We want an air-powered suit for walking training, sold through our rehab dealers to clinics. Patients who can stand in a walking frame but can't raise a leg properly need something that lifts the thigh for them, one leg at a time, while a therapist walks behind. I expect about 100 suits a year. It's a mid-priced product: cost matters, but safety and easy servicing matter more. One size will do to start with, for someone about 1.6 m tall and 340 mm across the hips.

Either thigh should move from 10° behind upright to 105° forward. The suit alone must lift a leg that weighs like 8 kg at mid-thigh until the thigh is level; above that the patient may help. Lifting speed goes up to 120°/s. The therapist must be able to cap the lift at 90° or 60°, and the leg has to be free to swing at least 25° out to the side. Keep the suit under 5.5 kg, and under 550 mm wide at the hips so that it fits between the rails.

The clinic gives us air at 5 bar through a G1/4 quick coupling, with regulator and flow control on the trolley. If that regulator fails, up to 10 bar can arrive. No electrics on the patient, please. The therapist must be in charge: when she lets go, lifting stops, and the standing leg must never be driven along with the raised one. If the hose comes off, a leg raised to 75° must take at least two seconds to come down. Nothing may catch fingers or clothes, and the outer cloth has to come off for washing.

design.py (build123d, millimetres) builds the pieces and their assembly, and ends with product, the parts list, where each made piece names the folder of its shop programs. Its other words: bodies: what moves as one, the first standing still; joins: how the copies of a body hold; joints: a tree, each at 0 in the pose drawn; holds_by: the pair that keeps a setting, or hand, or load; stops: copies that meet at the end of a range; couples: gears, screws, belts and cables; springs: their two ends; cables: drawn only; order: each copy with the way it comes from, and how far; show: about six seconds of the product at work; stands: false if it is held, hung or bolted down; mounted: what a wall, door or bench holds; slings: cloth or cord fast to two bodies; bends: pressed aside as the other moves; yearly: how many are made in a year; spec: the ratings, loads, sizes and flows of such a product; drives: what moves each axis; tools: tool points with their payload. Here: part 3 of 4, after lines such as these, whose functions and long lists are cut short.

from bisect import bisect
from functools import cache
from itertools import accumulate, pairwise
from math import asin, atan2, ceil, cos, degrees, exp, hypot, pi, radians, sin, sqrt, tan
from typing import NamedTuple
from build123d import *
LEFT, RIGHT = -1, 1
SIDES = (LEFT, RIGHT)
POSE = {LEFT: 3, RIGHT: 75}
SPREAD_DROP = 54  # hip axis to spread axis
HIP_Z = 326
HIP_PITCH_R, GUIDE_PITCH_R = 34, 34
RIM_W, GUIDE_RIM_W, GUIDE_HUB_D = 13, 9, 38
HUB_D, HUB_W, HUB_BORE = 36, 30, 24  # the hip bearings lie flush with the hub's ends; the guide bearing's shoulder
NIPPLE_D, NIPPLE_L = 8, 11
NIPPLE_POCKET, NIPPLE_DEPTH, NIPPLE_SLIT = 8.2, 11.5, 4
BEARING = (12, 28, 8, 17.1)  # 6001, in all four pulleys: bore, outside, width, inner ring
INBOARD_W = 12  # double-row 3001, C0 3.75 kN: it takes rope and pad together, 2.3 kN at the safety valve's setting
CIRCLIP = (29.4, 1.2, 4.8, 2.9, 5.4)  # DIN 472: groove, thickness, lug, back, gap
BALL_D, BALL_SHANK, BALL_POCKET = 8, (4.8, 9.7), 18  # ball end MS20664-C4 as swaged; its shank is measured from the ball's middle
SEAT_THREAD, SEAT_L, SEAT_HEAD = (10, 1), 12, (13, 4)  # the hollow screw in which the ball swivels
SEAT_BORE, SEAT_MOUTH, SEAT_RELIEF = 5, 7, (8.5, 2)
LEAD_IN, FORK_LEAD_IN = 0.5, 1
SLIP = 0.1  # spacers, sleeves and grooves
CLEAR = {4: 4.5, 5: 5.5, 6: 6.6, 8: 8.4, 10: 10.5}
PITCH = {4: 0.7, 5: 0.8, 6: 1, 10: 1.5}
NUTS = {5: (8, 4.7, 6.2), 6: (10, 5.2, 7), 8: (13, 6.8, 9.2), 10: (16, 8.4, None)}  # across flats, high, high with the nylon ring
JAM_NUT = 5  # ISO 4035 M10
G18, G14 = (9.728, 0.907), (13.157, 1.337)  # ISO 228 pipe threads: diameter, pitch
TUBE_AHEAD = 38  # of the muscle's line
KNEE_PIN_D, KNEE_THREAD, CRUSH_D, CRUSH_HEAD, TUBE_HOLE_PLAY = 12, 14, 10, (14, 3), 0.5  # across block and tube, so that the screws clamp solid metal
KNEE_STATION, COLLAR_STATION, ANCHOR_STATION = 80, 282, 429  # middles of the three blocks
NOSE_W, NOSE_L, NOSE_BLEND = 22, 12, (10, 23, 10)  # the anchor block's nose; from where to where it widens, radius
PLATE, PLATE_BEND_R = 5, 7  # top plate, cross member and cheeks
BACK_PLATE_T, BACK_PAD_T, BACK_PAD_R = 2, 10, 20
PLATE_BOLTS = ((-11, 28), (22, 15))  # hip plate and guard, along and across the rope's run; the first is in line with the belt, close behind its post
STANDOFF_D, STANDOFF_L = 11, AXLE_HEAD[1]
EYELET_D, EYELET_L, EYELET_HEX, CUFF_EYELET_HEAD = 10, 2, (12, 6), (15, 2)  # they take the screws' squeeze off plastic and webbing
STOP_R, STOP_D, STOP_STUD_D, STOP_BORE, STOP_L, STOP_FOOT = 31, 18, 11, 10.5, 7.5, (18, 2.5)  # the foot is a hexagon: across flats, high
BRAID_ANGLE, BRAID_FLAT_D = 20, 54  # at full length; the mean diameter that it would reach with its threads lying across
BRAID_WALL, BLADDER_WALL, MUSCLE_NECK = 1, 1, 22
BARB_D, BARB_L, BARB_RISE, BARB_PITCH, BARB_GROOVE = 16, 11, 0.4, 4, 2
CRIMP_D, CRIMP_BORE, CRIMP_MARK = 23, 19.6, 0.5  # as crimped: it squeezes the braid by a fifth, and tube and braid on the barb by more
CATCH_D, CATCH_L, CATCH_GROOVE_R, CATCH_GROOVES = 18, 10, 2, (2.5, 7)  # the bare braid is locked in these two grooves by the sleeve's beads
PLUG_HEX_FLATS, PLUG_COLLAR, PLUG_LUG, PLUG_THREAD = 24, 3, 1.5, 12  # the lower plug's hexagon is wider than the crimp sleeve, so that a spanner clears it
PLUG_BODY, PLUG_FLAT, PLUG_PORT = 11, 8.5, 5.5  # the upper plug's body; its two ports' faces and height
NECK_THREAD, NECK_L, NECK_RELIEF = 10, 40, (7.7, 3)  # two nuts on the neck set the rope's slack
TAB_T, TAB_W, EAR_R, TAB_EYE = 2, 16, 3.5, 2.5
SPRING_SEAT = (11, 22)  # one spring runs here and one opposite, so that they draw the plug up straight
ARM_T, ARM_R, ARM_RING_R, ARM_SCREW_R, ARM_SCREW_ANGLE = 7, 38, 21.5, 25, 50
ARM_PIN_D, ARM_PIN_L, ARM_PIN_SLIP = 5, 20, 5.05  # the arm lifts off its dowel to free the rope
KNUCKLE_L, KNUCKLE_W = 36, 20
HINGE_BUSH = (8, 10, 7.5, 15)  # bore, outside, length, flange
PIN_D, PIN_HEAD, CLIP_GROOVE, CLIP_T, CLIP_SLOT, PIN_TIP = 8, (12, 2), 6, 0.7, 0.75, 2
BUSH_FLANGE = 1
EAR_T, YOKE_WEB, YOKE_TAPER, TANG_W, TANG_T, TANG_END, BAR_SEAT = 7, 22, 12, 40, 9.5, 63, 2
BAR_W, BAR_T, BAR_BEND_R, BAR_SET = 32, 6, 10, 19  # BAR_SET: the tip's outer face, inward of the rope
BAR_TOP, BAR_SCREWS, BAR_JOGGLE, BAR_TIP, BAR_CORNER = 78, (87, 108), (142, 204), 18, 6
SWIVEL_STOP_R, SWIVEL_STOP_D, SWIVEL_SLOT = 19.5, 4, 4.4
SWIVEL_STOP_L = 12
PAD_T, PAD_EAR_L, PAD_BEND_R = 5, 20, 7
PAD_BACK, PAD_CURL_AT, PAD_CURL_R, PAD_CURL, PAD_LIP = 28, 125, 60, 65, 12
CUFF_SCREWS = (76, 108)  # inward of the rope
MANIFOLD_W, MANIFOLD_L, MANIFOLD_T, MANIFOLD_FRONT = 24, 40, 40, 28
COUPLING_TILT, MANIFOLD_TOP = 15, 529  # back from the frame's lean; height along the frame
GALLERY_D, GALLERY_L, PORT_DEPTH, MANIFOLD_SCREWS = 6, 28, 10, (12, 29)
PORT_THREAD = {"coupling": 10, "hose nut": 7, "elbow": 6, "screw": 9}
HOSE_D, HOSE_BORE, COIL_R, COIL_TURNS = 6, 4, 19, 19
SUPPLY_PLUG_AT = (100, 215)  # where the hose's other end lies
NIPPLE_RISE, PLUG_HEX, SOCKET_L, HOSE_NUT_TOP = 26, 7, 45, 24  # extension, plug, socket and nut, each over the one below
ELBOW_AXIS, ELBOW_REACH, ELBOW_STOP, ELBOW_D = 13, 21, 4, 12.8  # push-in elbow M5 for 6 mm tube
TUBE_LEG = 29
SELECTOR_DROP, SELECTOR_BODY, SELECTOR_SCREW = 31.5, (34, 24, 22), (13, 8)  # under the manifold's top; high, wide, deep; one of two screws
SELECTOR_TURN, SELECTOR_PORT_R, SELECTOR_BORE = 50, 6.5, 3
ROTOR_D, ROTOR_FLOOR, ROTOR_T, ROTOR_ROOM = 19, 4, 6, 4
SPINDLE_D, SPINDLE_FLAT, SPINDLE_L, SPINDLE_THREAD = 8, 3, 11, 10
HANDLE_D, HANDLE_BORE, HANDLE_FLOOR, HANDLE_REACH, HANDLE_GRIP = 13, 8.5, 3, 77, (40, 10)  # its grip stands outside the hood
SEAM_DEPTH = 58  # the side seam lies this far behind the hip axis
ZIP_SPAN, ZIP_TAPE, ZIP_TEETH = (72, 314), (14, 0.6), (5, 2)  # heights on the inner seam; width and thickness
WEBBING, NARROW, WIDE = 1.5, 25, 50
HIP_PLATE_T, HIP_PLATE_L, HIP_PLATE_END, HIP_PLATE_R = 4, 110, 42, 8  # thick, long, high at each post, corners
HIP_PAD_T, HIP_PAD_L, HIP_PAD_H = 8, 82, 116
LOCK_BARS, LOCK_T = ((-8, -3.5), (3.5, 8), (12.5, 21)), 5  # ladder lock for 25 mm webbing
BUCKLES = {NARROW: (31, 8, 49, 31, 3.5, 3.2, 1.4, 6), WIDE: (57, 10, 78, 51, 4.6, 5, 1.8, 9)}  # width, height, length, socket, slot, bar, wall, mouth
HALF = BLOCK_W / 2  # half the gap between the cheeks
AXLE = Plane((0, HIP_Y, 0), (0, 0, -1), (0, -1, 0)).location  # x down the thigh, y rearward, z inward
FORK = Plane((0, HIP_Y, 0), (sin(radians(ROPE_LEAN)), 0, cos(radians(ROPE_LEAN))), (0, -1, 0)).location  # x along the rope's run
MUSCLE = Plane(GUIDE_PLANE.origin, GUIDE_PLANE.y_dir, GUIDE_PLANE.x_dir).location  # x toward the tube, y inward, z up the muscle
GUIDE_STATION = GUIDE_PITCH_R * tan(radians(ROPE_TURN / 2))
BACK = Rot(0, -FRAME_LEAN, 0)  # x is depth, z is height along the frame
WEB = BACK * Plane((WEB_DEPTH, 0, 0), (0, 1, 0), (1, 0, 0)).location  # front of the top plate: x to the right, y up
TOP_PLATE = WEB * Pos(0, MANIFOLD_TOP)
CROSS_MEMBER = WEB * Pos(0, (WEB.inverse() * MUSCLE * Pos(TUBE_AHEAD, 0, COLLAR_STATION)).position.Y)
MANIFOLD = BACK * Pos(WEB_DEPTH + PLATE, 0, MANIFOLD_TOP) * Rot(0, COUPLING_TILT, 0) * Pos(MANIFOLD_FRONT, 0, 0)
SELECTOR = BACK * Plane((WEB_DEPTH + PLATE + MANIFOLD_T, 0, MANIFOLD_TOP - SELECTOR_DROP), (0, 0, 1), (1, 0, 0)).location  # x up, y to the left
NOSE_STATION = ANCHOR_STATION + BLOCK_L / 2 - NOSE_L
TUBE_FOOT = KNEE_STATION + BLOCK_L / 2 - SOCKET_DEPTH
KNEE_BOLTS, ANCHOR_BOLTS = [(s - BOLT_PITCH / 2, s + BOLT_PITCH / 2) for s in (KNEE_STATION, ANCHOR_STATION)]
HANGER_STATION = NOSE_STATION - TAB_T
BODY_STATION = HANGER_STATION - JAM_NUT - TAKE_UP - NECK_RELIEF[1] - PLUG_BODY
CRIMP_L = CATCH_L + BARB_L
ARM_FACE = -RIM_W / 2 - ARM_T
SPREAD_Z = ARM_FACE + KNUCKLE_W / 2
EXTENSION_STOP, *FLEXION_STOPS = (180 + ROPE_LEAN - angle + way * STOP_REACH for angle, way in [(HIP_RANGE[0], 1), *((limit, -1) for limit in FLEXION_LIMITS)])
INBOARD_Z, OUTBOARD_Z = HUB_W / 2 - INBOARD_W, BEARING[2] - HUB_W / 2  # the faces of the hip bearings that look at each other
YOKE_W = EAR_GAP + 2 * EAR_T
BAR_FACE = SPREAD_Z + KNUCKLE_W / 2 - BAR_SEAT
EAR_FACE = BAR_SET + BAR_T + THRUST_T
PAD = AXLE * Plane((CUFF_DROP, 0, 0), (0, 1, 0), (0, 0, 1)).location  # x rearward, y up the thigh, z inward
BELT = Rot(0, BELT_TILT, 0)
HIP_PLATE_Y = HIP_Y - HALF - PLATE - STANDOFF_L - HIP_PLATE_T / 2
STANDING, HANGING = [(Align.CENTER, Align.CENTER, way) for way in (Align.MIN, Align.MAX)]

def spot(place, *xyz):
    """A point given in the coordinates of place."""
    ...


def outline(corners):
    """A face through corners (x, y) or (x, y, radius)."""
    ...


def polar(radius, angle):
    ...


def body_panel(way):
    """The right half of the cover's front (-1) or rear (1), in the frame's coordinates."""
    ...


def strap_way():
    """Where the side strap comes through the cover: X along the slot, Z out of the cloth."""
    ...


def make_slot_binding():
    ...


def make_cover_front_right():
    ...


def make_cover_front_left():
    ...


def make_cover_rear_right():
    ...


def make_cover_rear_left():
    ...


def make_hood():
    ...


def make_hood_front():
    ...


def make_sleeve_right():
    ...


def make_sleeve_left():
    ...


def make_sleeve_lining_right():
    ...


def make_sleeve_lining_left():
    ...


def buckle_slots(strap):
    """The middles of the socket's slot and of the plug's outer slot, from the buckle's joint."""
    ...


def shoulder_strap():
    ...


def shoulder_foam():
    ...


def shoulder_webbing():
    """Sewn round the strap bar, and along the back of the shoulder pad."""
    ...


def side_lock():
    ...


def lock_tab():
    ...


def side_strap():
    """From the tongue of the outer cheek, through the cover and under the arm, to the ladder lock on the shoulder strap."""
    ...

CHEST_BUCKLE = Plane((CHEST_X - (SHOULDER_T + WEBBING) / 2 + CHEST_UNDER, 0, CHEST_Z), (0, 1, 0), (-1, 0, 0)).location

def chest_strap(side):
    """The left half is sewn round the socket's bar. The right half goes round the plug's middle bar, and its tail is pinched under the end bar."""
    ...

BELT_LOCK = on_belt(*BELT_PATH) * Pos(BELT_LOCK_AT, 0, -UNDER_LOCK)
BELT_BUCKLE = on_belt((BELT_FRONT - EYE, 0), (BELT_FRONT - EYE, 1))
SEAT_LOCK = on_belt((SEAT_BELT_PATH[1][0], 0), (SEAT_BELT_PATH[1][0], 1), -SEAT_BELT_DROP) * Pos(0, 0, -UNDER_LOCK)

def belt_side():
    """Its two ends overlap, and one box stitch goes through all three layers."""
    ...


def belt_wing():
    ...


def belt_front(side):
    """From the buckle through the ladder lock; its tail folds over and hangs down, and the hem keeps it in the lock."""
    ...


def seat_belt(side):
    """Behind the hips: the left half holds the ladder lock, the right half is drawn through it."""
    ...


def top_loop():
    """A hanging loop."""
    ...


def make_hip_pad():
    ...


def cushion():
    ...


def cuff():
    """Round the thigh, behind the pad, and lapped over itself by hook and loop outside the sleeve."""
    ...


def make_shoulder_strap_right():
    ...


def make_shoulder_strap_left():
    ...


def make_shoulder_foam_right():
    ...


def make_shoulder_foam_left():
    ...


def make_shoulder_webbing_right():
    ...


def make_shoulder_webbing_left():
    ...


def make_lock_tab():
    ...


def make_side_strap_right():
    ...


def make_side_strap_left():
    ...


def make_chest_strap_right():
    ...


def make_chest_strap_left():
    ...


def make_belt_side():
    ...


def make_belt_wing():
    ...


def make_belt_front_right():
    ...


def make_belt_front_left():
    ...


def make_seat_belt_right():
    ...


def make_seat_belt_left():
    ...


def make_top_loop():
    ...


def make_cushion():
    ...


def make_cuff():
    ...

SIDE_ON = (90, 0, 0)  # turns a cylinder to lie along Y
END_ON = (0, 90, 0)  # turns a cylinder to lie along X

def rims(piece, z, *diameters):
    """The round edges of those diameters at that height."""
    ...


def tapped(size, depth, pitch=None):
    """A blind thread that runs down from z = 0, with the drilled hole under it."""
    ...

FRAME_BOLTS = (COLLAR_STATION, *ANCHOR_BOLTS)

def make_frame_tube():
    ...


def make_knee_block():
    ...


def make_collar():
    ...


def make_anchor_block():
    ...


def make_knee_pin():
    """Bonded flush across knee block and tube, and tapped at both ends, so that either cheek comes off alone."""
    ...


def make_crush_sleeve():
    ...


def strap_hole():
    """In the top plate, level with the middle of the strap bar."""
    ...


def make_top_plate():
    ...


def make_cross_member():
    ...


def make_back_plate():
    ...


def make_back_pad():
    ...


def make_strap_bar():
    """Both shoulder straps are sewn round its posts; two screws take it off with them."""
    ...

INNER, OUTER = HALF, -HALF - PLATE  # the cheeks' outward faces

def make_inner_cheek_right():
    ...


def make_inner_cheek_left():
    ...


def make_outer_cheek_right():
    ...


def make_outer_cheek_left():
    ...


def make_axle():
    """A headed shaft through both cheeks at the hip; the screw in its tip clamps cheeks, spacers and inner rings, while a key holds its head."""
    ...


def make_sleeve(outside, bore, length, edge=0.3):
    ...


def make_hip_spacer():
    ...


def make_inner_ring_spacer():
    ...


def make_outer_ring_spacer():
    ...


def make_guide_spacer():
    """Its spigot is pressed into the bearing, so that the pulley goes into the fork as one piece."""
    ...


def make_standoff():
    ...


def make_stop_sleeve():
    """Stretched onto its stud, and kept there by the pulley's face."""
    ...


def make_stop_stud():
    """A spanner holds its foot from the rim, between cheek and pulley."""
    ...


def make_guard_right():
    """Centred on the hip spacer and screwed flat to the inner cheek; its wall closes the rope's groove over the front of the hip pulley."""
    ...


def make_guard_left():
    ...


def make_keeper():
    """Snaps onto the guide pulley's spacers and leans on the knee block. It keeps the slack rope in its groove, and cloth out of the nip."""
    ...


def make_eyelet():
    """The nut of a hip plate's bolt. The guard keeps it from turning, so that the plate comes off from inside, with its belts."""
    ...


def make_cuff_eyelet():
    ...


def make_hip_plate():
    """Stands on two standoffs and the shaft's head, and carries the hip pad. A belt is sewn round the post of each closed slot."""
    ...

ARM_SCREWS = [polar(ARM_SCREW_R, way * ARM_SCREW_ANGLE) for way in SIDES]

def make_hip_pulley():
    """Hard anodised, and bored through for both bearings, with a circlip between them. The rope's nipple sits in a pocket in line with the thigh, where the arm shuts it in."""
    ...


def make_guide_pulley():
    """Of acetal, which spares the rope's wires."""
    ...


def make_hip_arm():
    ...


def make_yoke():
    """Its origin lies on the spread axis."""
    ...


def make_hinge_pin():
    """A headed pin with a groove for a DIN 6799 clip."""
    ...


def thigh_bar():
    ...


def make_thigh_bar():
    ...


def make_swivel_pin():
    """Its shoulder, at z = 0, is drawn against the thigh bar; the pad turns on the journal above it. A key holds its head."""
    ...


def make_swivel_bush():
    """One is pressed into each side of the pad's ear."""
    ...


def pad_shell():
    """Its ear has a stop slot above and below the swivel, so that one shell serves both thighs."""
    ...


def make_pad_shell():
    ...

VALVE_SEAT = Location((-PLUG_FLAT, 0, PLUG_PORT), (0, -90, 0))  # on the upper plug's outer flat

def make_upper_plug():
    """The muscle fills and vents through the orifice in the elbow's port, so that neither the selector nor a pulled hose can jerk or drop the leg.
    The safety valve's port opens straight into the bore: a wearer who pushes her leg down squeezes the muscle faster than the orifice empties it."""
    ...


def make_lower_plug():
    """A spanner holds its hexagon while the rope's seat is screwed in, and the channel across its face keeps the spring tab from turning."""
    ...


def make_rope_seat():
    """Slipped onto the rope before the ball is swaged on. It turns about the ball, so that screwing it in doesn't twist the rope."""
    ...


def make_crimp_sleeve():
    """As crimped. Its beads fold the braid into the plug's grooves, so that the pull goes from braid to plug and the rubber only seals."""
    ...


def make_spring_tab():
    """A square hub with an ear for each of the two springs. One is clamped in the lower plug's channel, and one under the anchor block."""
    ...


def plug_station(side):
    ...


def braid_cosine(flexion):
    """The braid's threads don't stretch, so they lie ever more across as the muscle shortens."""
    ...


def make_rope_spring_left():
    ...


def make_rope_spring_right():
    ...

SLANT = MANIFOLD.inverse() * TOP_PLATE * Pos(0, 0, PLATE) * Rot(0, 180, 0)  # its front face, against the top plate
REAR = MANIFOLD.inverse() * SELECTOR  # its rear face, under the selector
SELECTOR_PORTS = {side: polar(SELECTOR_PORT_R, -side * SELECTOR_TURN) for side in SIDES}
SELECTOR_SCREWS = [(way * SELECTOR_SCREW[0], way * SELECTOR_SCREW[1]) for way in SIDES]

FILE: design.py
MANIFOLD_PORTS = {  # where each port's mouth lies and looks, and its thread
    "coupling": [(Location(), *G14)],
    "elbow": [(REAR * Location((SELECTOR_PORTS[side][0], -side * MANIFOLD_W / 2, -PORT_DEPTH), (side * 90, 0, 0)), 5, PITCH[5]) for side in SIDES],
    "screw": [(place, 4, PITCH[4]) for place in [*(SLANT * Pos(0, -drop, 0) for drop in MANIFOLD_SCREWS), *(REAR * Pos(*at) for at in SELECTOR_SCREWS)]],
}
SELECTOR_WAYS = [  # from the selector's face into the gallery, and into each side's own port: mouth and depth
    (REAR, REAR.position.X / cos(radians(COUPLING_TILT))),
    *((REAR * Pos(*at), PORT_DEPTH) for at in SELECTOR_PORTS.values()),
]


def manifold_outline():
    back, slant = MANIFOLD_T / cos(radians(COUPLING_TILT)) - MANIFOLD_FRONT, MANIFOLD_L * tan(radians(COUPLING_TILT))
    return outline([(-MANIFOLD_FRONT, 0, 2), (slant - MANIFOLD_FRONT, -MANIFOLD_L, 2), (slant + back, -MANIFOLD_L, 2), (back, 0, 2)])


def make_manifold():
    """The gallery feeds only the selector; each muscle has a passage of its own from there."""
    with BuildPart() as block:
        with BuildSketch(Plane.XZ):
            add(manifold_outline())
        extrude(amount=MANIFOLD_W / 2, both=True)
        Hole(GALLERY_D / 2, GALLERY_L)
        with Locations((0, 0, -GALLERY_L)):
            Cone(0, GALLERY_D / 2, 0.3 * GALLERY_D, align=HANGING, mode=Mode.SUBTRACT)  # the drill's point
        for kind, ports in MANIFOLD_PORTS.items():
            for place, size, pitch in ports:
                with Locations(place):
                    add(tapped(size, PORT_THREAD[kind], pitch), mode=Mode.SUBTRACT)
        for place, depth in SELECTOR_WAYS:
            with Locations(place):
                Cylinder(SELECTOR_BORE / 2, depth, align=HANGING, mode=Mode.SUBTRACT)
    return block.part


def spindle_section(play=0):
    with BuildSketch(mode=Mode.PRIVATE) as section:
        Circle(SPINDLE_D / 2 + play)
        with Locations((SPINDLE_FLAT + play, 0)):
            Rectangle(SPINDLE_D, 2 * SPINDLE_D, align=(Align.MIN, Align.CENTER), mode=Mode.SUBTRACT)
    return section.face()


def make_selector_handle():
    """It is held over toward the leg that is lifted, and springs upright when it is let go. Its origin is the spindle's end."""
    reach, (length, high) = HANDLE_REACH - SELECTOR_BODY[2] - SPINDLE_L, HANDLE_GRIP
    with BuildPart() as handle:
        with Locations((0, 0, 1 - SPINDLE_L)):
            Cylinder(HANDLE_D / 2, reach + SPINDLE_L - 1, align=STANDING)
        with BuildSketch(Plane.XY.offset(reach)):
            half = HANDLE_D / 2 + 1
            add(outline([(0.7 * length, 0, 2), (0, half + 1, half), (-length / 2, half - 2, 4), (-length / 2, 2 - half, 4), (0, -half - 1, half)]))
        extrude(amount=high)
        fillet(handle.faces().sort_by(Axis.Z)[-1].edges(), 1.5)
        extrude(spindle_section(SLIP), -SPINDLE_L, mode=Mode.SUBTRACT)
        with Locations((0, 0, reach + high)):
            CounterBoreHole(CLEAR[4] / 2, HANDLE_BORE / 2, reach + high - HANDLE_FLOOR)
    return handle.part


# ================================================================ Bought parts

BUTTON_HEADS = {4: (7.6, 2.2, 2.5), 5: (9.5, 2.75, 3), 6: (10.5, 3.3, 4), 8: (14, 4.4, 5)}  # ISO 7380: across, high, key
WASHER = (17, 6.4, 3)  # DIN 6340 M6, hardened, so that it spans the shaft's hole: outside, bore, thickness


def hexagon(flats, height, base=0):
    """A chamfered hexagon that stands on z = base."""
    with BuildPart(mode=Mode.PRIVATE) as nut:
        with Locations((0, 0, base)):
            Cylinder(0.58 * flats, height, align=STANDING)
        chamfer(nut.edges().filter_by(GeomType.CIRCLE), 0.07 * flats)
        with BuildSketch(Plane.XY.offset(base)):
            RegularPolygon(flats / 2, 6, major_radius=False)
        extrude(amount=height, mode=Mode.INTERSECT)
    return nut.part


@cache
def make_screw(size, length):
    across, high, key = BUTTON_HEADS[size]
    with BuildPart() as screw:
        with BuildSketch(Plane.XZ):
            with BuildLine():
                Polyline((0.23 * across, high), (0, high), (0, -length), (0.4 * size, -length), (size / 2, 0.1 * size - length), (size / 2, 0), (across / 2, 0), (across / 2, 0.15 * high))
                RadiusArc((across / 2, 0.15 * high), (0.23 * across, high), -0.55 * across)
            make_face()
        revolve(axis=Axis.Z)
        with BuildSketch(Plane.XY.offset(high)):
            RegularPolygon(key / 2, 6, major_radius=False)
        extrude(amount=-0.6 * high, mode=Mode.SUBTRACT)
    return screw.part


@cache
def make_nut(size, locking=True):
    flats, high, over_all = NUTS[size]
    with BuildPart() as nut:
        add(hexagon(flats, high))
        if locking:
            with Locations((0, 0, high)):
                Cone(0.47 * flats, 0.4 * flats, over_all - high, align=STANDING)
        Hole(size / 2)
    return nut.part


def make_jam_nut():
    with BuildPart() as nut:
        add(hexagon(NUTS[NECK_THREAD][0], JAM_NUT))
        Hole(NECK_THREAD / 2)
    return nut.part


def make_dowel():
    with BuildPart() as pin:
        Cylinder(ARM_PIN_D / 2, ARM_PIN_L, align=STANDING)
        chamfer(pin.edges().filter_by(GeomType.CIRCLE), LEAD_IN)
    return pin.part


def make_washer():
    return make_sleeve(*WASHER, 0)


def make_roll_pin(diameter, length):
    """ISO 8752, as driven in; its slot lies in the line of the load."""
    with BuildPart() as pin:
        Cylinder(diameter / 2, length, align=STANDING)
        chamfer(pin.edges().filter_by(GeomType.CIRCLE), diameter / 10)
        Hole(0.3 * diameter)
        Box(0.12 * diameter, diameter, length, align=(Align.CENTER, Align.MIN, Align.MIN), mode=Mode.SUBTRACT)
    return pin.part


def make_clip():
    with BuildPart() as clip:
        with BuildSketch():
            Circle(CLIP_GROOVE)
            Circle(CLIP_GROOVE / 2, mode=Mode.SUBTRACT)
            Rectangle(2 * CLIP_GROOVE, 0.88 * CLIP_GROOVE, align=(Align.MAX, Align.CENTER), mode=Mode.SUBTRACT)
        extrude(amount=CLIP_T)
    return clip.part


def make_inner_ring(width=BEARING[2]):
    return make_sleeve(BEARING[3], BEARING[0], width, 0)


def make_outer_ring(width=BEARING[2]):
    """With its balls and seals."""
    with BuildPart() as ring:
        add(make_sleeve(BEARING[1], BEARING[3] + 0.6, width, 0))
        chamfer(rims(ring, 0, BEARING[1]) + rims(ring, width, BEARING[1]), 0.3)
    return ring.part


def make_circlip():
    groove, thickness, lug, back, gap = CIRCLIP
    with BuildPart() as ring:
        with BuildSketch():
            Circle(groove / 2)
            with Locations((-0.2 * back, 0)):
                Circle(groove / 2 - 0.8 * back, mode=Mode.SUBTRACT)
            eyes = [polar(groove / 2 - lug / 2 - 0.1, 180 + way * degrees((gap + lug) / (groove - lug))) for way in SIDES]
            with Locations(*eyes):
                Circle(lug / 2)
                Circle(1, mode=Mode.SUBTRACT)
            Rectangle(groove, gap, align=(Align.MAX, Align.CENTER), mode=Mode.SUBTRACT)
        extrude(amount=thickness)
    return ring.part


def make_bush(bore, outside, length, flange):
    with BuildPart() as bush:
        Cylinder(flange / 2, BUSH_FLANGE, align=STANDING)
        Cylinder(outside / 2, length - BUSH_FLANGE, align=HANGING)
        chamfer(rims(bush, BUSH_FLANGE - length, outside), 0.3)
        Hole(bore / 2)
    return bush.part


def make_rope_nipple():
    with BuildPart() as nipple:
        Cylinder(NIPPLE_D / 2, NIPPLE_L, align=STANDING)
        chamfer(nipple.edges().filter_by(GeomType.CIRCLE), LEAD_IN)
    return nipple.part


def make_rope_ball():
    with BuildPart() as ball:
        Sphere(BALL_D / 2)
        Cylinder(BALL_SHANK[0] / 2, BALL_SHANK[1], align=HANGING)
    return ball.part


def muscle_length(side):
    """From shoulder to shoulder of the plugs."""
    return BODY_STATION - plug_station(side) - PLUG_COLLAR


def braid_diameter(side):
    return BRAID_FLAT_D * sqrt(1 - braid_cosine(POSE[side]) ** 2) + BRAID_WALL


def muscle_layer(side, depth, wall, short):
    """The section of braid or bladder, hanging from y = 0: it lies depth under the muscle's skin, and ends so far short of the shoulders."""
    length, neck = muscle_length(side), BARB_D / 2 + BLADDER_WALL + BRAID_WALL
    end = [(neck, -short, 0), (neck, -CRIMP_L - 2, 6), (braid_diameter(side) / 2, -CRIMP_L - MUSCLE_NECK, 30)]
    line = [*end, *((r, -length - z, radius) for r, z, radius in end[::-1])]
    return outline([*((r - depth, z, radius) for r, z, radius in line), *((r - depth - wall, z, radius) for r, z, radius in line[::-1])])


def make_bladder(side):
    with BuildPart() as bladder:
        with BuildSketch(Plane.XZ):
            add(muscle_layer(side, BRAID_WALL, BLADDER_WALL, CATCH_L))
        revolve(axis=Axis.Z)
    return bladder.part


def make_braid(side):
    """It runs on past the bladder, through the grooves of both plugs."""
    with BuildPart() as braid:
        with BuildSketch(Plane.XZ):
            add(muscle_layer(side, 0, BRAID_WALL, 0))
            with Locations(*[(CRIMP_BORE / 2, y) for z in CATCH_GROOVES for y in (-z, z - muscle_length(side))]):
                Circle(CATCH_GROOVE_R)
                Circle(CATCH_GROOVE_R - BRAID_WALL, mode=Mode.SUBTRACT)
            for y, way in ((0, Align.MAX), (-muscle_length(side), Align.MIN)):
                with Locations((CATCH_D / 2 + BRAID_WALL, y)):
                    Rectangle(CATCH_D, CATCH_L, align=(Align.MIN, way), mode=Mode.SUBTRACT)
        revolve(axis=Axis.Z)
    return braid.part


def make_elbow_stud():
    with BuildPart() as stud:
        add(hexagon(8, 4))
        Cylinder(5 / 2, 4, align=HANGING)
        Cylinder(2.25, 8, align=STANDING)
        Hole(1.25)
    return stud.part

def make_elbow_body():
    with BuildPart() as body:
        with Locations((0, 0, 4.1)):
            Cylinder(ELBOW_D / 2, ELBOW_AXIS - 4.1, align=STANDING)
        with Locations(Location((0, 0, ELBOW_AXIS), END_ON)):
            Sphere(ELBOW_D / 2)
            Cylinder(ELBOW_D / 2, ELBOW_REACH - 2.5, align=STANDING)
            Cylinder(HOSE_D / 2 + 2, ELBOW_REACH, align=STANDING)  # the release collar
            Cylinder(1.25, ELBOW_REACH, align=STANDING, mode=Mode.SUBTRACT)
        with Locations(Location((ELBOW_STOP, 0, ELBOW_AXIS), END_ON)):
            Cylinder(HOSE_D / 2, ELBOW_REACH, align=STANDING, mode=Mode.SUBTRACT)
        Cylinder(2.3, 8.1, align=STANDING, mode=Mode.SUBTRACT)
        Cylinder(1.25, ELBOW_AXIS, align=STANDING, mode=Mode.SUBTRACT)
    return body.part


ROPE_WAY = Plane(FORK).x_dir  # both elbows of a side swivel to look this way, so that their tube lies in one plane
ELBOWS = [
    Plane((MANIFOLD * MANIFOLD_PORTS["elbow"][1][0]).position, ROPE_WAY, (0, 1, 0)).location,
    Plane(spot(MUSCLE, 0, PLUG_FLAT, BODY_STATION + PLUG_PORT), ROPE_WAY, Plane(MUSCLE).y_dir).location,
]
TUBE_ENDS = [spot(elbow, ELBOW_STOP, 0, ELBOW_AXIS) for elbow in ELBOWS]
TUBE_STEP = (TUBE_ENDS[0] - TUBE_ENDS[1]).dot(ROPE_WAY)
TUBE_SPAN = TUBE_ENDS[0] - TUBE_ENDS[1] - ROPE_WAY * TUBE_STEP
AIR_TUBE = Plane(TUBE_ENDS[1], TUBE_SPAN, ROPE_WAY).location


def make_air_tube():
    span = TUBE_SPAN.length
    with BuildPart() as tube:
        with BuildLine(Plane.XZ):
            Line((0, 0), (0, TUBE_LEG))
            ThreePointArc((0, TUBE_LEG), (span / 2, TUBE_LEG + span / 2), (span, TUBE_LEG))
            Line((span, TUBE_LEG), (span, TUBE_STEP))
        with BuildSketch():
            Circle(HOSE_D / 2)
            Circle(HOSE_BORE / 2, mode=Mode.SUBTRACT)
        sweep()
    return tube.part


def make_extension():
    with BuildPart() as nipple:
        add(hexagon(17, NIPPLE_RISE))
        Cylinder(G14[0] / 2, 8, align=HANGING)
        with Locations((0, 0, NIPPLE_RISE)):
            Hole(G14[0] / 2, PORT_THREAD["coupling"])
        Hole(4)
    return nipple.part


def make_coupling_plug():
    """On the suit, and open: when the hose comes off, the air leaves the muscles through it."""
    with BuildPart() as plug:
        add(hexagon(17, PLUG_HEX))
        Cylinder(G14[0] / 2, 8, align=HANGING)
        Cylinder(4, PLUG_HEX + 14, align=STANDING)
        Hole(2.5)
    return plug.part


def make_coupling_socket():
    """On the hose, which it shuts when it is pulled off."""
    with BuildPart() as socket:
        Cylinder(7.5, SOCKET_L, align=STANDING)
        add(hexagon(14, 7, SOCKET_L - 7))
        with Locations((0, 0, 1)):
            Cylinder(9, SOCKET_L - 13, align=STANDING)  # the sleeve that is drawn back to let go
        with Locations(*[(0, 0, z) for z in range(6, 31, 3)]):
            Torus(9.3, 0.8, mode=Mode.SUBTRACT)
        Cylinder(4.05, 15, align=STANDING, mode=Mode.SUBTRACT)
        with Locations((0, 0, 16)):
            Cylinder(5.5, SOCKET_L - 24, align=STANDING, mode=Mode.SUBTRACT)  # the room of its valve
        with Locations((0, 0, SOCKET_L)):
            Hole(G18[0] / 2, PORT_THREAD["hose nut"])
        Hole(2.5)
    return socket.part


def tube_fitting(stem, length):
    """With a union nut for the hose, and a stem below z = 0."""
    with BuildPart() as fitting:
        Cylinder(stem / 2, length, align=HANGING)
        Cylinder(5, 8, align=STANDING)
        add(hexagon(12, 5))
        add(hexagon(12, 10, 7))
        with Locations((0, 0, 17)):
            Cone(5.5, 4.2, HOSE_NUT_TOP - 17, align=STANDING)
        Hole(HOSE_BORE / 2)
    return fitting.part


def make_hose_nut():
    return tube_fitting(G18[0], 6)


def make_supply_plug():
    return tube_fitting(8, 14)


def make_safety_valve():
    """One on each muscle, under the hood"""
    with BuildPart() as valve:
        add(hexagon(8, 4))
        Cylinder(5 / 2, 4, align=HANGING)
        Cylinder(3.75, 16, align=STANDING)
        chamfer(rims(valve, 16, 7.5), 0.5)
        Cylinder(1, 4, align=HANGING, mode=Mode.SUBTRACT)  # up to its seat
        with Locations((0, 0, 6.5)):
            Cylinder(1.25, 8, rotation=SIDE_ON, mode=Mode.SUBTRACT)  # blow-off holes
    return valve.part


def make_selector_body():
    """The supply comes in at the middle of its base, and a port for each muscle lies beside it; each has its O-ring."""
    high, wide, deep = SELECTOR_BODY
    with BuildPart() as body:
        with BuildSketch():
            RectangleRounded(high, wide, 2)
            with Locations(*SELECTOR_SCREWS):
                Circle(CLEAR[4] / 2, mode=Mode.SUBTRACT)
        extrude(amount=deep)
        with Locations((0, 0), *SELECTOR_PORTS.values()):
            Cylinder(SELECTOR_BORE / 2, ROTOR_FLOOR, align=STANDING, mode=Mode.SUBTRACT)
        with Locations((0, 0, ROTOR_FLOOR)):
            Cylinder((ROTOR_D + SLIP) / 2, ROTOR_T + ROTOR_ROOM, align=STANDING, mode=Mode.SUBTRACT)
            Cylinder((SPINDLE_D + SLIP) / 2, deep, align=STANDING, mode=Mode.SUBTRACT)
        with Locations(Location((0, 0, ROTOR_FLOOR + ROTOR_T + ROTOR_ROOM / 2), END_ON)):
            Cylinder(SELECTOR_BORE / 2, high, align=HANGING, mode=Mode.SUBTRACT)  # the exhaust
    return body.part


def make_selector_rotor():
    """A slot in its face leads the supply to one port or to none; two windows vent each port that isn't fed. The valve's own spring centres it."""
    top = SELECTOR_BODY[2] + SPINDLE_L
    with BuildPart() as rotor:
        with BuildSketch(Plane.XY.offset(ROTOR_FLOOR)):
            Circle(ROTOR_D / 2)
            for first in (SELECTOR_TURN, -2 * SELECTOR_TURN):
                SlotArc(Edge.make_circle(SELECTOR_PORT_R, Plane.XY, first, first + SELECTOR_TURN), SELECTOR_BORE, mode=Mode.SUBTRACT)
        extrude(amount=ROTOR_T)
        with Locations((0, 0, SELECTOR_BODY[2])):
            Cylinder(SPINDLE_D / 2, SELECTOR_BODY[2] - ROTOR_FLOOR, align=HANGING)
        extrude(Plane.XY.offset(top) * spindle_section(), -SPINDLE_L)
        with BuildSketch(Plane.XY.offset(ROTOR_FLOOR)):
            SlotCenterPoint((SELECTOR_PORT_R / 2, 0), (SELECTOR_PORT_R, 0), SELECTOR_BORE)
        extrude(amount=SELECTOR_BORE, mode=Mode.SUBTRACT)
        with Locations((0, 0, top)):
            add(tapped(4, SPINDLE_THREAD), mode=Mode.SUBTRACT)
    return rotor.part


def make_zip():
    seam = [Vector(row[0].Y, row[0].Z) for row in body_panel(1).outside if ZIP_SPAN[0] <= row[0].Z <= ZIP_SPAN[1]]
    ways = [(b - a).normalized() for a, b in zip([seam[0], *seam], [*seam[1:], seam[-1]])]
    with BuildPart() as fastener:
        for width, thickness in (ZIP_TAPE, ZIP_TEETH):
            crest = [point + Vector(-way.Y, way.X) * thickness for point, way in zip(seam, ways)]
            with BuildSketch(Plane.XZ):
                with BuildLine():
                    Spline(*seam)
                    Spline(*crest)
                    Line(seam[0], crest[0])
                    Line(seam[-1], crest[-1])
                make_face()
            extrude(amount=width / 2, both=True)
    return fastener.part


def make_ladder_lock():
    first, last = LOCK_BARS[0][0], LOCK_BARS[-1][1]
    with BuildPart() as lock:
        with BuildSketch(Plane.XZ):
            for start, end in LOCK_BARS:
                with Locations(((start + end) / 2, 0)):
                    RectangleRounded(end - start, LOCK_T, 2)
        extrude(amount=NARROW / 2 + 1, both=True)
        for way in SIDES:
            with BuildSketch(Plane.XZ.offset(way * (NARROW / 2 + 2))):
                with Locations(((first + last) / 2, 0)):
                    RectangleRounded(last - first + 1, LOCK_T + 0.4, 2.2)
            extrude(amount=1.5, both=True)
    return lock.part


def make_buckle_socket(strap):
    width, height, _, length, slot, bar, wall, mouth = BUCKLES[strap]
    deep = length - 1.6 * bar - slot
    with BuildPart() as socket:
        with BuildSketch():
            with Locations((-length / 2, 0)):
                RectangleRounded(length, width, 0.1 * width)
            with Locations(*[(-mouth - 0.45 * (deep - mouth), way * 0.62 * width) for way in SIDES]):
                Ellipse(0.42 * (deep - mouth), 0.27 * width, mode=Mode.SUBTRACT)  # bays for the fingers
            with Locations((buckle_slots(strap)[0], 0)):
                Rectangle(slot, strap + 1, mode=Mode.SUBTRACT)
        extrude(amount=height / 2, both=True)
        with BuildSketch(Plane.XZ):
            half = [(0, height / 2), (-0.7 * deep, height / 2), (-length, 0.22 * height)]
            add(outline([*half, *((x, -z) for x, z in half[::-1])]))
        extrude(amount=width, both=True, mode=Mode.INTERSECT)
        with Locations((-deep / 2, 0)):
            Box(deep, 0.84 * width, height - 2 * wall, mode=Mode.SUBTRACT)
        with Locations((-mouth - 0.43 * (deep - mouth), 0)):
            Box(0.86 * (deep - mouth), 2 * width, height - 2 * wall, mode=Mode.SUBTRACT)
    return socket.part


def make_buckle_plug(strap):
    width, height, length, socket, slot, bar, wall, mouth = BUCKLES[strap]
    tip, base, arm = socket - 1.6 * bar - slot - 1, length - socket, 0.42 * width - 0.2
    middle, inside = -(mouth + tip) / 2, arm - 0.09 * width
    with BuildPart() as plug:
        with BuildSketch():
            add(outline([(1, inside), (1, arm), (-mouth - 0.2, arm), (-mouth - 0.2, width / 2), (middle, 0.47 * width, 6), (-tip, 0.24 * width), (-tip, 0.17 * width), (middle, inside)]))
            mirror(about=Plane.XZ)
            with Locations((1 - 0.42 * tip, 0)):
                Rectangle(0.84 * tip, 0.12 * width)
        extrude(amount=height / 2 - wall - 0.2, both=True)
        with BuildSketch(Plane.XZ):
            half = [(0.1, height / 2), (0.2 * base, height / 2), (base, 0.2 * height)]
            add(outline([*half, *((x, -z) for x, z in half[::-1])]))
        extrude(amount=width / 2, both=True)
        fillet(plug.edges().group_by(Axis.X)[-1].filter_by(Axis.Z), 0.08 * width)
        with Locations(*[(buckle_slots(strap)[1] - k * (bar + slot), 0) for k in (0, 1)]):
            Box(slot, strap + 1, 2 * height, mode=Mode.SUBTRACT)
    return plug.part


# ================================================================ Places of the copies

HIP = Pos(0, 0, HIP_Z)
OVER = Rot(180, 0, 0)  # turns a piece upside down
INWARD, OUTWARD = Rot(-90, 0, 0), Rot(90, 0, 0)  # turn Z to +Y and to -Y
GUIDE = MUSCLE * Pos(GUIDE_PITCH_R, 0, GUIDE_STATION) * INWARD
HINGE = AXLE * Pos(SPREAD_DROP, 0, SPREAD_Z)
STOPS = [FORK * Pos(*polar(STOP_R, angle), STOP_FOOT[1] - HALF) for angle in (EXTENSION_STOP, FLEXION_STOPS[0])]
HIP_PLATE = BELT * Pos(0, HIP_PLATE_Y, 0)
CUFF_HOLES = [PAD * Pos(PAD_BACK + PAD_T / 2 + EYELET_L, 0, z) * Rot(0, 90, 0) for z in CUFF_SCREWS]
UPPER_PLUG = MUSCLE * Pos(0, 0, BODY_STATION) * Rot(0, 0, 90)
SPRING_WAY = Rot(0, 0, degrees(atan2(*SPRING_SEAT[::-1])))
SPRING_FEET = [Pos(*(way * v for v in SPRING_SEAT)) for way in SIDES]
STRAP_HOLE = TOP_PLATE * Pos(*strap_hole())
ZIP = BACK * Plane((SEAM_DEPTH, 0, 0), (0, 1, 0), (0, 0, 1)).location
SUPPLY_PLUG = Pos(*SUPPLY_PLUG_AT, 6) * OUTWARD
COUPLING_SOCKET = HIP * MANIFOLD * Pos(0, 0, NIPPLE_RISE + PLUG_HEX)
HOSE_NUT = COUPLING_SOCKET * Pos(0, 0, SOCKET_L)
ROTOR = HIP * SELECTOR * Rot(0, 0, -SELECTOR_TURN)
SPINDLE_END = ROTOR * Pos(0, 0, SELECTOR_BODY[2] + SPINDLE_L)
BALL_RISE = SEAT_L - TAB_T - SEAT_MOUTH / 2 + BALL_D / sqrt(2)  # over the lower plug's foot


def twin(place, side):
    """A place on the right side, or its mirror image on the left."""
    plane = Plane(place)
    return Plane(*(Vector(v.X, side * v.Y, v.Z) for v in (plane.origin, plane.x_dir, plane.z_dir))).location


def still(place, side):
    return HIP * twin(place, side)


def raised(place, side):
    """A place on the thigh, which is given hanging straight."""
    return HIP * Rot(0, POSE[side], 0) * twin(place, side)


def drawn(place, side):
    """A place on the muscle's lower end."""
    return still(MUSCLE * Pos(0, 0, plug_station(side)) * place, side)


def pairs(how, piece, *places):
    """The copies on the left, then those on the right."""
    return [how(place, side) * piece for side in SIDES for place in places]


def across_tube(stations, level, turn):
    return [MUSCLE * Pos(TUBE_AHEAD, level, s) * turn for s in stations]


if __name__ == "__main__":
    m6_nut, m5_nut, washer, eyelet, axle = make_nut(6), make_nut(5), make_washer(), make_eyelet(), make_axle()
    inner_ring, outer_ring, circlip = make_inner_ring(), make_outer_ring(), make_circlip()
    clip, crimp, ladder_lock, tab = make_clip(), make_crimp_sleeve(), make_ladder_lock(), make_spring_tab()
    outboard, inboard = AXLE * Pos(0, 0, -HUB_W / 2), AXLE * Pos(0, 0, INBOARD_Z)
    belt_buckle = HIP * BELT_BUCKLE * Pos(-sum(buckle_slots(NARROW)) / 2, 0, 0)
    assembly = Compound(children=[
        *pairs(still, make_frame_tube(), MUSCLE * Pos(TUBE_AHEAD, 0, TUBE_FOOT)),  # Frame tube
        *pairs(still, make_knee_block(), MUSCLE * Pos(TUBE_AHEAD, 0, KNEE_STATION)),  # Knee block
        *pairs(still, make_collar(), MUSCLE * Pos(TUBE_AHEAD, 0, COLLAR_STATION)),  # Collar
        *pairs(still, make_anchor_block(), MUSCLE * Pos(TUBE_AHEAD, 0, ANCHOR_STATION)),  # Anchor block
        HIP * TOP_PLATE * make_top_plate(),  # Top plate-1
        HIP * CROSS_MEMBER * make_cross_member(),  # Cross member-1
        HIP * WEB * Pos(0, 0, -BACK_PLATE_T) * make_back_plate(),  # Back plate-1
        HIP * WEB * Pos(0, 0, -BACK_PLATE_T - BACK_PAD_T) * make_back_pad(),  # Back pad-1
        *pairs(still, make_knee_pin(), *across_tube(KNEE_BOLTS, 0, INWARD)),  # Knee pin
        *pairs(still, make_screw(6, 16), *across_tube(KNEE_BOLTS, INNER + PLATE, INWARD)),  # Inner knee screw
        *pairs(still, make_screw(6, 16), *across_tube(KNEE_BOLTS, OUTER, OUTWARD)),  # Outer knee screw
        *pairs(still, make_crush_sleeve(), *across_tube(FRAME_BOLTS, -HALF, INWARD)),  # Crush sleeve
        *pairs(still, make_screw(6, 50), *across_tube(FRAME_BOLTS, -HALF - CRUSH_HEAD[1], OUTWARD)),  # Frame bolt
        *pairs(still, m6_nut, *across_tube(FRAME_BOLTS, HALF + PLATE, INWARD)),  # Frame nut
        still(FORK * Pos(0, 0, INNER), LEFT) * make_inner_cheek_left(),  # Inner cheek left-1
        still(FORK * Pos(0, 0, INNER), RIGHT) * make_inner_cheek_right(),  # Inner cheek right-1
        still(FORK * Pos(0, 0, OUTER), LEFT) * make_outer_cheek_left(),  # Outer cheek left-1
        still(FORK * Pos(0, 0, OUTER), RIGHT) * make_outer_cheek_right(),  # Outer cheek right-1
        still(FORK * Pos(0, 0, HALF), LEFT) * make_guard_left(),  # Guard left-1
        still(FORK * Pos(0, 0, HALF), RIGHT) * make_guard_right(),  # Guard right-1
        *pairs(still, axle, AXLE * Pos(0, 0, HALF + PLATE)),  # Hip shaft
        *pairs(still, make_hip_spacer(), AXLE * Pos(0, 0, HALF) * OVER, AXLE * Pos(0, 0, -HALF)),  # Hip spacer
        *pairs(still, inner_ring, outboard),  # Hip bearing inner ring
        *pairs(still, make_inner_ring(INBOARD_W), inboard),  # Inboard bearing inner ring
        *pairs(still, make_inner_ring_spacer(), AXLE * Pos(0, 0, OUTBOARD_Z)),  # Inner ring spacer
        *pairs(still, washer, AXLE * Pos(0, 0, OUTER) * OVER),  # Hip shaft washer
        *pairs(still, make_screw(6, 16), AXLE * Pos(0, 0, OUTER - WASHER[2]) * OVER),  # Hip shaft screw
        *pairs(still, make_stop_stud(), *STOPS),  # Stop stud
        *pairs(still, make_stop_sleeve(), *STOPS),  # Stop sleeve
        *pairs(still, make_screw(6, 12), *(stop * Pos(0, 0, -STOP_FOOT[1] - PLATE) * OVER for stop in STOPS)),  # Stop screw
        *pairs(still, make_standoff(), *(FORK * Pos(*bolt, HALF + PLATE) for bolt in PLATE_BOLTS)),  # Standoff
        *pairs(still, make_hip_plate(), HIP_PLATE),  # Hip plate
        *pairs(still, make_screw(5, 22), *(FORK * Pos(*bolt, HALF + PLATE + STANDOFF_L + HIP_PLATE_T) for bolt in PLATE_BOLTS)),  # Hip plate bolt
        *pairs(still, eyelet, *(FORK * Pos(*bolt, HALF - EYELET_L) for bolt in PLATE_BOLTS)),  # Guard eyelet
        *pairs(still, make_screw(8, 55), GUIDE * Pos(0, 0, OUTER) * OVER),  # Guide axle
        *pairs(still, make_nut(8), GUIDE * Pos(0, 0, HALF + PLATE)),  # Guide nut
        *pairs(still, make_guide_spacer(), *(GUIDE * turn * Pos(0, 0, BEARING[2] / 2) for turn in (Location(), OVER))),  # Guide spacer
        *pairs(still, make_keeper(), MUSCLE * Pos(GUIDE_PITCH_R, 0, GUIDE_STATION)),  # Keeper
        *pairs(still, inner_ring, GUIDE * Pos(0, 0, -BEARING[2] / 2)),  # Guide bearing inner ring
        *pairs(still, outer_ring, GUIDE * Pos(0, 0, -BEARING[2] / 2)),  # Guide bearing outer ring
        *pairs(still, circlip, GUIDE * Pos(0, 0, BEARING[2] / 2)),  # Guide circlip
        *pairs(still, make_guide_pulley(), GUIDE),  # Guide pulley
        *pairs(raised, make_hip_pulley(), AXLE),  # Hip pulley
        *pairs(raised, outer_ring, outboard),  # Hip bearing outer ring
        *pairs(raised, make_outer_ring(INBOARD_W), inboard),  # Inboard bearing outer ring
        *pairs(raised, make_outer_ring_spacer(), AXLE * Pos(0, 0, OUTBOARD_Z)),  # Outer ring spacer
        *pairs(raised, circlip, AXLE * Pos(0, 0, INBOARD_Z - CIRCLIP[1])),  # Hip circlip
        *pairs(raised, make_rope_nipple(), AXLE * Pos(HIP_PITCH_R, 0, NIPPLE_DEPTH - NIPPLE_L - RIM_W / 2)),  # Rope nipple
        *pairs(raised, make_hip_arm(), AXLE),  # Hip arm
        *pairs(raised, make_dowel(), AXLE * Pos(ARM_SCREW_R, 0, ARM_FACE)),  # Arm pin
        *pairs(raised, make_screw(5, 16), *(AXLE * Pos(*at, ARM_FACE) * OVER for at in ARM_SCREWS)),  # Arm screw
        *pairs(raised, make_bush(*HINGE_BUSH), *(HINGE * turn * Pos(0, 0, KNUCKLE_L / 2) for turn in (INWARD, OUTWARD))),  # Hinge bush
        *pairs(raised, make_yoke(), HINGE),  # Yoke
        *pairs(raised, make_hinge_pin(), HINGE * OUTWARD * Pos(0, 0, YOKE_W / 2)),  # Hinge pin
        *pairs(raised, clip, HINGE * INWARD * Pos(0, 0, YOKE_W / 2 + SLIP)),  # Hinge clip
        *pairs(raised, make_thigh_bar(), AXLE * thigh_bar().place),  # Thigh bar
        *pairs(raised, make_screw(6, 22), *(AXLE * Pos(x, 0, BAR_FACE + BAR_T) for x in BAR_SCREWS)),  # Thigh bolt
        *pairs(raised, m6_nut, *(AXLE * Pos(x, 0, BAR_FACE + BAR_SEAT - TANG_T) * OVER for x in BAR_SCREWS)),  # Thigh nut
        *pairs(raised, make_swivel_pin(), PAD * Pos(0, 0, BAR_SET + BAR_T)),  # Swivel pin
        *pairs(raised, washer, PAD * Pos(0, 0, BAR_SET) * OVER),  # Swivel washer
        *pairs(raised, make_screw(6, 16), PAD * Pos(0, 0, BAR_SET - WASHER[2]) * OVER),  # Swivel screw
        *pairs(raised, make_roll_pin(SWIVEL_STOP_D, SWIVEL_STOP_L), PAD * Pos(0, SWIVEL_STOP_R, BAR_SET) * Rot(0, 0, 90)),  # Swivel stop
        *pairs(raised, make_swivel_bush(), PAD * Pos(0, 0, EAR_FACE), PAD * Pos(0, 0, EAR_FACE + PAD_T) * OVER),  # Swivel bush
        *pairs(raised, make_pad_shell(), PAD * pad_shell().place),  # Pad shell
        *pairs(raised, make_cushion(), PAD * cushion().place),  # Cushion
        *pairs(raised, make_cuff(), PAD * cuff().place),  # Cuff
        *pairs(raised, make_cuff_eyelet(), *(hole * OVER for hole in CUFF_HOLES)),  # Cuff eyelet
        *pairs(raised, make_screw(5, 8), *(hole * Pos(0, 0, CUFF_EYELET_HEAD[1]) for hole in CUFF_HOLES)),  # Cuff screw
        *pairs(still, make_upper_plug(), UPPER_PLUG),  # Upper plug
        *pairs(still, make_safety_valve(), UPPER_PLUG * VALVE_SEAT),  # Safety valve
        *pairs(still, tab, MUSCLE * Pos(0, 0, HANGER_STATION) * SPRING_WAY),  # Spring hanger
        *pairs(still, make_jam_nut(), MUSCLE * Pos(0, 0, HANGER_STATION) * OVER),  # Jam nut
        *pairs(still, make_nut(NECK_THREAD, False), MUSCLE * Pos(0, 0, NOSE_STATION + NOSE_L)),  # Anchor nut
        still(MUSCLE * Pos(0, 0, BODY_STATION), LEFT) * make_braid(LEFT),  # Muscle braid left-1
        still(MUSCLE * Pos(0, 0, BODY_STATION), RIGHT) * make_braid(RIGHT),  # Muscle braid right-1
        still(MUSCLE * Pos(0, 0, BODY_STATION), LEFT) * make_bladder(LEFT),  # Muscle bladder left-1
        still(MUSCLE * Pos(0, 0, BODY_STATION), RIGHT) * make_bladder(RIGHT),  # Muscle bladder right-1
        *pairs(still, crimp, MUSCLE * Pos(0, 0, BODY_STATION) * OVER),  # Upper crimp sleeve
        *pairs(drawn, crimp, Pos(0, 0, PLUG_COLLAR)),  # Lower crimp sleeve
        *pairs(drawn, make_lower_plug(), Pos(0, 0, PLUG_COLLAR) * SPRING_WAY * OVER),  # Lower plug
        *pairs(drawn, tab, Pos(0, 0, -TAB_T) * SPRING_WAY),  # Spring tab
        *pairs(drawn, make_rope_seat(), Pos(0, 0, -TAB_T)),  # Rope seat
        *pairs(drawn, make_rope_ball(), Pos(0, 0, BALL_RISE)),  # Rope ball
        *[drawn(foot, LEFT) * make_rope_spring_left() for foot in SPRING_FEET],  # Rope spring left
        *[drawn(foot, RIGHT) * make_rope_spring_right() for foot in SPRING_FEET],  # Rope spring right
        HIP * MANIFOLD * make_manifold(),  # Manifold-1
        *[HIP * TOP_PLATE * Pos(0, -drop) * OVER * make_screw(4, 12) for drop in MANIFOLD_SCREWS],  # Manifold screw
        HIP * SELECTOR * make_selector_body(),  # Selector valve-1
        ROTOR * make_selector_rotor(),  # Selector rotor-1
        *[HIP * SELECTOR * Pos(*at, SELECTOR_BODY[2]) * make_screw(4, 30) for at in SELECTOR_SCREWS],  # Selector screw
        SPINDLE_END * make_selector_handle(),  # Selector handle-1
        SPINDLE_END * Pos(0, 0, HANDLE_FLOOR) * make_screw(4, 12),  # Handle screw-1
        *pairs(still, make_elbow_stud(), *ELBOWS),  # Elbow stud
        *pairs(still, make_elbow_body(), *ELBOWS),  # Elbow body
        *pairs(still, make_air_tube(), AIR_TUBE),  # Air tube
        HIP * MANIFOLD * make_extension(),  # Extension-1
        HIP * MANIFOLD * Pos(0, 0, NIPPLE_RISE) * make_coupling_plug(),  # Coupling plug-1
        COUPLING_SOCKET * make_coupling_socket(),  # Coupling socket-1
        HOSE_NUT * make_hose_nut(),  # Hose nut-1
        SUPPLY_PLUG * make_supply_plug(),  # Supply plug-1
        still(BACK, LEFT) * make_cover_front_left(),  # Cover front left-1
        still(BACK, RIGHT) * make_cover_front_right(),  # Cover front right-1
        still(BACK, LEFT) * make_cover_rear_left(),  # Cover rear left-1
        still(BACK, RIGHT) * make_cover_rear_right(),  # Cover rear right-1
        *pairs(still, make_zip(), ZIP),  # Zip
        *pairs(still, make_slot_binding(), BACK * strap_way().location * Pos(0, 0, -SLIP)),  # Slot binding
        HIP * BACK * make_hood(),  # Hood-1
        HIP * BACK * make_hood_front(),  # Hood front-1
        still(BACK, LEFT) * make_sleeve_left(),  # Sleeve left-1
        still(BACK, RIGHT) * make_sleeve_right(),  # Sleeve right-1
        raised(Location(), LEFT) * make_sleeve_lining_left(),  # Sleeve lining left-1
        raised(Location(), RIGHT) * make_sleeve_lining_right(),  # Sleeve lining right-1
        HIP * top_loop().place * make_top_loop(),  # Top loop-1
        still(shoulder_strap().place, LEFT) * make_shoulder_strap_left(),  # Shoulder strap left-1
        still(shoulder_strap().place, RIGHT) * make_shoulder_strap_right(),  # Shoulder strap right-1
        still(shoulder_foam().place, LEFT) * make_shoulder_foam_left(),  # Shoulder foam left-1
        still(shoulder_foam().place, RIGHT) * make_shoulder_foam_right(),  # Shoulder foam right-1
        still(shoulder_webbing().place, LEFT) * make_shoulder_webbing_left(),  # Shoulder webbing left-1
        still(shoulder_webbing().place, RIGHT) * make_shoulder_webbing_right(),  # Shoulder webbing right-1
        HIP * TOP_PLATE * Pos(0, strap_hole()[1], -PLATE) * make_strap_bar(),  # Strap bar-1
        *pairs(still, make_screw(5, 20), STRAP_HOLE * Pos(0, 0, -PLATE) * OVER),  # Strap screw
        *pairs(still, m5_nut, STRAP_HOLE * Pos(0, 0, PLATE)),  # Strap nut
        *pairs(still, make_lock_tab(), lock_tab().place),  # Lock tab
        *pairs(still, ladder_lock, side_lock()),  # Side ladder lock
        still(side_strap().place, LEFT) * make_side_strap_left(),  # Side strap left-1
        still(side_strap().place, RIGHT) * make_side_strap_right(),  # Side strap right-1
        HIP * chest_strap(LEFT).place * make_chest_strap_left(),  # Chest strap left-1
        HIP * chest_strap(RIGHT).place * make_chest_strap_right(),  # Chest strap right-1
        HIP * CHEST_BUCKLE * make_buckle_socket(WIDE),  # Chest buckle socket-1
        HIP * CHEST_BUCKLE * make_buckle_plug(WIDE),  # Chest buckle plug-1
        *pairs(still, make_hip_pad(), HIP_PLATE * Pos(0, -(HIP_PLATE_T + HIP_PAD_T) / 2, 0)),  # Hip pad
        *pairs(still, make_belt_side(), belt_side().place),  # Belt side

        *pairs(still, make_belt_wing(), belt_wing().place),  # Belt wing
        *pairs(still, ladder_lock, BELT_LOCK),  # Belt ladder lock
        still(belt_front(LEFT).place, LEFT) * make_belt_front_left(),  # Belt front left-1
        still(belt_front(RIGHT).place, RIGHT) * make_belt_front_right(),  # Belt front right-1
        belt_buckle * make_buckle_socket(NARROW),  # Belt buckle socket-1
        belt_buckle * make_buckle_plug(NARROW),  # Belt buckle plug-1
        still(seat_belt(LEFT).place, LEFT) * make_seat_belt_left(),  # Seat belt left-1
        still(seat_belt(RIGHT).place, RIGHT) * make_seat_belt_right(),  # Seat belt right-1
        HIP * SEAT_LOCK * ladder_lock,  # Seat ladder lock-1
    ])


# ================================================================ Product

WORD = {LEFT: "left", RIGHT: "right"}
ALLOY, SHEET, STEEL = "aluminium 6061-T6", "aluminium 5052-H32", "stainless steel 303"
BLUE, BLACK = "#9ab0e4 fabric", "#1b1b1d fabric"
ELBOW = "one-touch swivel elbow, M5 male to 6 mm air tube, 10 bar"
COUPLING = "quick coupling DN5: open plug G1/4 with captive O-ring, and self-sealing socket G1/8 female"
DOUBLE_ROW = "sealed double-row angular contact ball bearing 3001-2RS, 12 x 28 x 12, C0 3.75 kN"
HAND_VALVE = "miniature rotary hand valve 4/3, hold to run, spring return to an exhaust centre, 3 mm bore, sub-base mounted on captive O-rings, 10 bar"
ROPE = "galvanised wire rope 3.2 mm, 7 x 19, 8.9 kN"
HOSE = "McKibben actuator hose 16 x 20, rubber tube in nylon braid, 6 bar, by the metre"


def made(material, finish, *names, **more):
    """A name with a star is a left and a right piece."""
    names = [name.replace("*", WORD[side]) for name in names for side in SIDES[: 1 + ("*" in name)]]
    return {name: {"folder": name.lower().replace(" ", "_"), "material": material, "finish": finish, **more} for name in names}


def bought(what, *names, **more):
    return {name: {"bought": what, **more} for name in names}


def thread(male, size, pitch, start, end):
    return {"male": male, "d": size, "pitch": pitch, "from": [0, 0, start], "to": [0, 0, end]}


def xyz(vector):
    return [round(v, 4) for v in vector]


def toward(place, *way):
    return xyz(spot(place, *way) - place.position)


def named(side, *names):
    """The copies on one side. "Name" has one a side, "Name:3" three, "Name:2/3" is the second of these, and "Name *" is handed."""
    copies = []
    for name in names:
        name, _, count = name.partition(":")
        *which, each = map(int, (count or "1").split("/"))
        numbers = [k + each * (side == RIGHT and "*" not in name) for k in which or range(1, each + 1)]
        copies += [f"{name.replace('*', WORD[side])}-{k}" for k in numbers]
    return copies


def thread_in(*names):
    return [{"put": [name], "in_place": "threaded"} for name in names]


def slip_on(*copies):
    """Hardware that is slipped onto a strap, the last copy, before that is sewn."""
    return {"put": list(copies[:-1]), "along": copies[-1]}


def put(copies, place=None, way=(0, 0, 1), travel=40):
    """A step of the assembly: the copies come from that way of place."""
    return {"put": copies} | ({"from": toward(place, *way), "travel": travel} if place is not None else {})


def side_steps(side):
    """Builds one leg of the frame with its fork, pulleys and muscle, and the thigh that hangs on it."""
    word, inward, outward, up, down = WORD[side], (0, 0, 1), (0, 0, -1), (0, 0, 1), (0, 0, -1)
    axle, guide, muscle, hinge, pad = still(AXLE, side), still(GUIDE, side), still(MUSCLE, side), raised(HINGE, side), raised(PAD, side)

    def step(names, place=None, way=None, travel=40):
        return put([f"@{word} {names[1:]}"] if names[0] == "@" else named(side, *names.split(" + ")), place, way, travel)

    def hooked(copies, drop):
        """They come in from behind, and then rise so far along the muscle's line."""
        return {"put": copies, "path": [toward(muscle, 0, 0, -drop), toward(muscle, -80, 0, 0)]}

    def group(name, *steps):
        return {"group": f"{word} {name}", "steps": list(steps)}

    # The rope comes with its nipple and ball swaged on, and its seat between them. The nipple is shut in with the hip pulley, and the
    # rest hangs free until it is laid over the guide pulley and its seat is screwed into the hanging muscle.
    return [
        group(
            "hip pulley",
            step("Hip pulley"),
            step("Hip circlip", axle, inward),
            step("Inboard bearing inner ring + Inboard bearing outer ring", axle, inward),
            step("Outer ring spacer", axle, outward),
            step("Inner ring spacer", axle, outward),
            step("Hip bearing inner ring + Hip bearing outer ring", axle, outward),
            step("Rope nipple", axle, outward),
            step("Arm pin", axle, outward),
            step("Hip arm", axle, outward),
            step("Arm screw:2", axle, outward),
            step("Hinge bush:1/2", hinge, (0, side, 0)),
            step("Hinge bush:2/2", hinge, (0, -side, 0)),
        ),
        group("guide pulley", step("Guide pulley"), step("Guide bearing inner ring + Guide bearing outer ring", guide, inward), step("Guide circlip", guide, inward), step("Guide spacer:1/2", guide, inward), step("Guide spacer:2/2", guide, outward)),
        group("stop", step("Outer cheek *"), step("Stop stud:2", axle, inward), step("Stop screw:2", axle, outward), step("Stop sleeve:2", axle, inward)),
        group(
            "muscle",
            step("Lower plug"),
            step("Lower crimp sleeve", muscle, up),
            step("Muscle bladder *", muscle, up),
            step("Upper plug", muscle, up),
            *thread_in(*named(side, "Muscle braid *")),
            step("Upper crimp sleeve", muscle, up, 80),
            step("Safety valve", guide, outward),
            step("Jam nut", muscle, up),
            step("Spring hanger", muscle, up),
        ),
        group(
            "tube",
            step("Frame tube"),
            step("Knee block", muscle, down, 60),
            step("Collar", muscle, up, 200),
            step("Anchor block", muscle, up, 60),
            step("Knee pin:2", guide, outward),
            step("Crush sleeve:3", guide, outward),
        ),
        group("hip plate", step("Hip plate"), *thread_in(*named(side, "Belt side", "Seat belt *"))),  # sewn on the bench
        group(
            "leg",
            step("Inner cheek *"),
            step("Hip shaft", axle, inward, 60),
            step("Hip spacer:1/2", axle, outward, 60),
            step("Guard *", axle, outward, 60),
            step("Guard eyelet:2", axle, outward),
            step("Standoff:2", axle, inward),
            step("@hip plate", axle, inward),
            step("Hip plate bolt:2", axle, inward),
            step("@hip pulley", axle, outward, 60),
            step("Hip spacer:2/2", axle, outward),
            step("@tube", guide, outward, 60),
            step("Inner knee screw:2", guide, inward),
            hooked([f"@{word} muscle"], 28),
            step("Anchor nut", muscle, up),
            step("@stop", axle, outward, 80),
            step("@guide pulley", muscle, (1, 0, -0.3), 80),  # the outer cheek is still loose, and is screwed down on the two axles
            step("Guide axle", guide, outward, 60),
            step("Guide nut", guide, inward),
            step("Hip shaft washer", axle, outward),
            step("Hip shaft screw", axle, outward),
            step("Outer knee screw:2", guide, outward),
            step("Keeper", muscle, (-1, 0, 0), 70),
            hooked(named(side, "Rope ball"), BALL_RISE + BALL_D / 2 + PLUG_LUG + 1),
            hooked(named(side, "Spring tab"), PLUG_LUG + 1),
            hooked(named(side, "Rope seat"), SEAT_L + 1),
            step("Rope spring *:2", muscle, (-1, 0, 0)),
            step("Elbow stud:2/2 + Elbow body:2/2", guide, inward),
        ),
        group("pad", step("Pad shell"), step("Swivel bush:1/2", pad, outward), step("Swivel bush:2/2", pad, inward, 20)),
        group(
            "thigh",
            step("Yoke"),
            step("Thigh bar", pad, inward),
            step("Thigh bolt:2", pad, inward),
            step("Thigh nut:2", pad, outward),
            step("Swivel stop", pad, inward),
            step("@pad", pad, inward),
            step("Swivel pin", pad, inward, 30),
            step("Swivel washer", pad, outward),
            step("Swivel screw", pad, outward),
            step("Cushion", pad, (-1, 0, 0)),
        ),
    ]


def frame_steps(side):
    """Bolts one leg to the top plate and the cross member, and hangs its thigh on."""
    guide, hinge = still(GUIDE, side), raised(HINGE, side)
    return [
        put(named(side, "Frame bolt:3"), guide, (0, 0, -1), 55),
        put(named(side, "Frame nut:3"), guide, (0, 0, 1), 15),
        put([f"@{WORD[side]} thigh"], hinge, (1, 0, 0)),
        put(named(side, "Hinge pin"), hinge, (0, -side, 0), 70),
        put(named(side, "Hinge clip"), hinge, (1, 0, 0), 12),
    ]
